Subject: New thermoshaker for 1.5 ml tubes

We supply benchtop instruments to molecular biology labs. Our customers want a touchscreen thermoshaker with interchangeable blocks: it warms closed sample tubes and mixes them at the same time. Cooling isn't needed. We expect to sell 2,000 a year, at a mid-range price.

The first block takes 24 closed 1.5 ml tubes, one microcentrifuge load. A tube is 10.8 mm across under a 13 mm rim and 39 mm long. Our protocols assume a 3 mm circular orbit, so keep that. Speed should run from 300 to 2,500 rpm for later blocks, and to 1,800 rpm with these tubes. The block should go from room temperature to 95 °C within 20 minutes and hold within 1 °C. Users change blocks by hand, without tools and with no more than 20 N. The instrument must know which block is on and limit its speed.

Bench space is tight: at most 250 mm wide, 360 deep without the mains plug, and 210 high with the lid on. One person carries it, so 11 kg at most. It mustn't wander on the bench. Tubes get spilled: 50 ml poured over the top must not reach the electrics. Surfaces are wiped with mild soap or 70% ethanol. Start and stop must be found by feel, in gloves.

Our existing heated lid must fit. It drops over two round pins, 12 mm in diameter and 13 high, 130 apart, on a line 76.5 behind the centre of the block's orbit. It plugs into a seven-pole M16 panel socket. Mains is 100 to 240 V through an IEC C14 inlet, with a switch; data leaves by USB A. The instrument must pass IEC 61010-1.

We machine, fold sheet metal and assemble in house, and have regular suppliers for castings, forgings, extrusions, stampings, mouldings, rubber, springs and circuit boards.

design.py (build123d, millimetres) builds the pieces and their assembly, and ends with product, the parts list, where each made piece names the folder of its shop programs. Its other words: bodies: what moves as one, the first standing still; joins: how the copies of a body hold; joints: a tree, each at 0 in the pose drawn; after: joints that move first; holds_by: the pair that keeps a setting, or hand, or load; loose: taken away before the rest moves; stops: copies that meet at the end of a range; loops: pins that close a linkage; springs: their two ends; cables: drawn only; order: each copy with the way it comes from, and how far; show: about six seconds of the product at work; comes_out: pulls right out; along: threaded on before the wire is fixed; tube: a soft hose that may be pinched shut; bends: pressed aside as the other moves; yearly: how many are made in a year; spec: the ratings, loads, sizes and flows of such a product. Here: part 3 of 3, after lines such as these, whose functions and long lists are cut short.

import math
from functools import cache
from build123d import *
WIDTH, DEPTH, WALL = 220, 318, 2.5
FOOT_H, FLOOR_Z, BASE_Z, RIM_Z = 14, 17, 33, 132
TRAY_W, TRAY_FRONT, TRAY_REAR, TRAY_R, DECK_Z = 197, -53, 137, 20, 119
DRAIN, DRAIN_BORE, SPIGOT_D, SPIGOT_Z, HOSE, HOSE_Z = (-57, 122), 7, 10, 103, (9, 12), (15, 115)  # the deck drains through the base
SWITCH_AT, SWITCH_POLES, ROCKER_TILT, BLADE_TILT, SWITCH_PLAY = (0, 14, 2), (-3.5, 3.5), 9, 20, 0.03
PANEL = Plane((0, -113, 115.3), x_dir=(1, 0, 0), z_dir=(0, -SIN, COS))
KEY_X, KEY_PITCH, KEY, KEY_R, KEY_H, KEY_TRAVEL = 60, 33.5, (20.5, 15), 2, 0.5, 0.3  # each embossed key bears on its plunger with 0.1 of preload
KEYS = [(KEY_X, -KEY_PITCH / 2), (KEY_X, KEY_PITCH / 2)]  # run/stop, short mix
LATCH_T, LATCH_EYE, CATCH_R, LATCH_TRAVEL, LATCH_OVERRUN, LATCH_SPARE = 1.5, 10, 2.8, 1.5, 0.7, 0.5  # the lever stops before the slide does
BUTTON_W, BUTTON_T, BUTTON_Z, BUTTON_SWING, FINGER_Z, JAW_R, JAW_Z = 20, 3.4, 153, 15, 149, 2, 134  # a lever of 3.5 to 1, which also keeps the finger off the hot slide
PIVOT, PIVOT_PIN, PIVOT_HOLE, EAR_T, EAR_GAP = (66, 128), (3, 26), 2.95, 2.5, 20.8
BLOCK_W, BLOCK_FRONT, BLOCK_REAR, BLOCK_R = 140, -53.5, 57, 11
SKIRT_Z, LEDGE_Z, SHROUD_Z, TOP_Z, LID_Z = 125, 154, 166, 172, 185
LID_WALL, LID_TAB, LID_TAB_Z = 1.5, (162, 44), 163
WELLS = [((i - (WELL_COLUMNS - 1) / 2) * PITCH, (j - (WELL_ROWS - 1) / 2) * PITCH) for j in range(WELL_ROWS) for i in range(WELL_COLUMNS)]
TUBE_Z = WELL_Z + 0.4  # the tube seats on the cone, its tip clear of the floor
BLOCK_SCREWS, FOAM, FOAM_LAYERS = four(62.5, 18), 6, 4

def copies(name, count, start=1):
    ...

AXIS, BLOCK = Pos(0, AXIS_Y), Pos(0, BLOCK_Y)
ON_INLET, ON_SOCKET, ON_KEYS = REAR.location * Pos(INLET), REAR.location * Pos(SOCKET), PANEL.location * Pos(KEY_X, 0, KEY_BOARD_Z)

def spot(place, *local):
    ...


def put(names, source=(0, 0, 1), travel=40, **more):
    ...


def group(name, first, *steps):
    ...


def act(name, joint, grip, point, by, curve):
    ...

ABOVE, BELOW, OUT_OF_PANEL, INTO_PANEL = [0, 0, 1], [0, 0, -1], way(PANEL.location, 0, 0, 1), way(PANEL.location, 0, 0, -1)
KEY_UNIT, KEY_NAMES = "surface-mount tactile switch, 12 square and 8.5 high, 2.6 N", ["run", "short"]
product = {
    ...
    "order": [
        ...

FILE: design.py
        group("cover", "Cover-1", put(copies("Cover insert", 4), BELOW), put(copies("Centring pin", 2)), put(copies("Pin washer", 2), BELOW), put(copies("Pin nut", 2), BELOW),
              put("Touchscreen-1", BELOW, 80),
              group("keys", "Key board-1", put(copies("Key switch", 2) + copies("Key plunger", 2), OUT_OF_PANEL)),
              group("bracket", "Display bracket-1", put(copies("Standoff", 3), INTO_PANEL), put(copies("Key shim", 3), OUT_OF_PANEL), put("@keys", OUT_OF_PANEL),
                    put(copies("Key board screw", 3), OUT_OF_PANEL), put("Cushion-1", OUT_OF_PANEL)),
              put("@bracket", BELOW, 80), put(copies("Bracket screw", 4), BELOW, 60), put("Fascia-1", OUT_OF_PANEL), put(copies("Pillar", 4), BELOW),
              put("Drain hose-1", BELOW), put("Hose tie-1", BELOW, 100)),
        put("@cover", ABOVE, 125), put(copies("Case screw", 4), BELOW),
        group("frame", "Plate frame-1", put(copies("Spacer", 4)), put("Code contacts-1"), group("latch", "Latch slide-1", put(copies("Latch spring", 2), (0, -1, 0))), put("@latch"),
              put("Release button-1"), put("Button pin-1", (1, 0, 0), 70)),
        put("@frame"),
        group("plate", "Heating plate-1", put("Heater-1", BELOW), put("Backing plate-1", BELOW), put(copies("Backing screw", 4), BELOW),
              put("Sensor-1", BELOW), put("Cut-out-1", BELOW), put(copies("Cut-out screw", 2), BELOW)),
        put("@plate"), put(copies("Plate screw", 4)),
        group("block", "Core-1", put(copies("Latch stud", 2), BELOW), put("Code board-1", BELOW), *[put(c) for c in copies("Insulation", FOAM_LAYERS)], put("Shroud-1", ABOVE, 50),
              put("Well gasket-1"), group("top", "Block top-1", put(copies("Top insert", 4), BELOW)), put("@top"), put(copies("Block screw", 4), BELOW, 50)),
        put("@block", aside={c: [0, -LATCH_TRAVEL, 0] for c in ("Latch slide-1", "Release button-1")}),
        put(copies("Tube", len(WELLS))), put("Lid-1"),
    ],
    "show": [{"move": {"release": BUTTON_SWING}, "seconds": 0.3}, {"move": {"block": 30}, "seconds": 0.6}, {"move": {"block": 0}, "seconds": 0.6}, {"move": {"release": 0}, "seconds": 0.2},
             {"move": {"power": 2 * ROCKER_TILT}, "light": True, "seconds": 0.3},
             {"move": {"short key": KEY_TRAVEL}, "seconds": 0.1}, {"move": {"orbit": 720}, "light": True, "seconds": 0.6}, {"move": {"short key": 0}, "seconds": 0.1},
             {"move": {"run key": KEY_TRAVEL}, "seconds": 0.1}, {"move": {"run key": 0}, "seconds": 0.1}, {"move": {"orbit": 3600}, "light": True, "seconds": 2.4, "steady": True},
             {"move": {"lid": 70}, "seconds": 0.6}, {"move": {"tube": 38}, "seconds": 0.6}],
    "spec": {
        "size": [WIDTH, DEPTH, None], "volts": 230, "watts": 150, "rpm": 3000, "range_c": [25, 105],
        "grams": 9300,
        "hot": {"Heater-1": 130, "Heating plate-1": 115},  # at the end of a ramp
        "flows": [{"of": "water", "in": [*DRAIN, DECK_Z - 1], "out": [*DRAIN, HOSE_Z[0] + 1], "bore": DRAIN_BORE}],
        "loads": [{"joint": "release", "newtons": 100}, {"on": "Core-1", "newtons": 120, "way": [0, 1, 0]}],  # a thumb's full force; the loaded block's pull at 3000 rpm
        "mates": [["Core-1", "tube 1.5 hole"]], "wetted": ["Tube-1"], "meets": ["water", "ethanol"],
        "acts": [
            act("switch on", "power", "Mains rocker-1", spot(ON_INLET, 7, 14, 5.5), [*copies("Rocker spring", 2), *[[f"Rocker plunger-{k}", f"Contact blade-{k}"] for k in (1, 2)]],
                [[0, 3], [ROCKER_TILT, 0.4], [2 * ROCKER_TILT, -2.3]]),
            act("release block", "release", "Release button-1", spot(BLOCK, 0, PIVOT[0] + BUTTON_T / 2, FINGER_Z), [*copies("Latch spring", 2), "grease"], [[0, 10], [BUTTON_SWING, 13]]),
            act("lift block", "block", "Shroud-1", spot(BLOCK, 0, BLOCK_FRONT - 4, LEDGE_Z - 3), [], [[0, 8], [30, 8]]),
            act("fit block", "block", "Shroud-1", spot(BLOCK, 0, BLOCK_FRONT - 4, LEDGE_Z - 3), [], [[30, -8], [0, -8]]),  # with the button held
            act("lid off", "lid", "Lid-1", spot(BLOCK, LID_TAB[0] / 2 - 2, 0, LID_TAB_Z), [["Lid-1", "Shroud-1"]], [[0, 0.6], [0.4, 11], [1.2, 6], [5.5, 3], [6.5, 0.6], [70, 0.6]]),
            act("tube into hole", "tube", "Tube-1", spot(BLOCK, *WELLS[0], TUBE_Z + 39), [], [[38, -0.01], [0, -0.01]]),
            act("lid on", "lid", "Lid-1", spot(BLOCK, LID_TAB[0] / 2 - 2, 0, LID_TAB_Z + LID_WALL), [["Lid-1", "Shroud-1"]], [[70, -0.6], [6.5, -0.6], [6, 4], [1.2, 5], [0, -0.6]]),
            # The finger presses the fascia's embossed key, and that the plunger
            *[act("key press", f"{name} key", c, spot(PANEL.location, *k, KEY_H), [["Fascia-1", c], [c, switch]], [[0, 0], [0.18, 3.2], [0.25, 2.7], [KEY_TRAVEL, 4.1]])
              for name, c, switch, k in zip(KEY_NAMES, copies("Key plunger", 2), copies("Key switch", 2), KEYS)],
            act("tube from hole", "tube", "Tube-1", spot(BLOCK * Pos(WELLS[0]), -7.5, 0, TUBE_Z + 39), [], [[0, 0.01], [38, 0.01]]),
            {"act": "lift", "mate": "bench", "from": 0, "to": 50, "grip": "Base-1", "at": [WIDTH / 2 - 5, 0, FLOOR_Z], "by": [], "curve": [[0, 92], [50, 92]], "source": "worked"},
        ],
    },
}
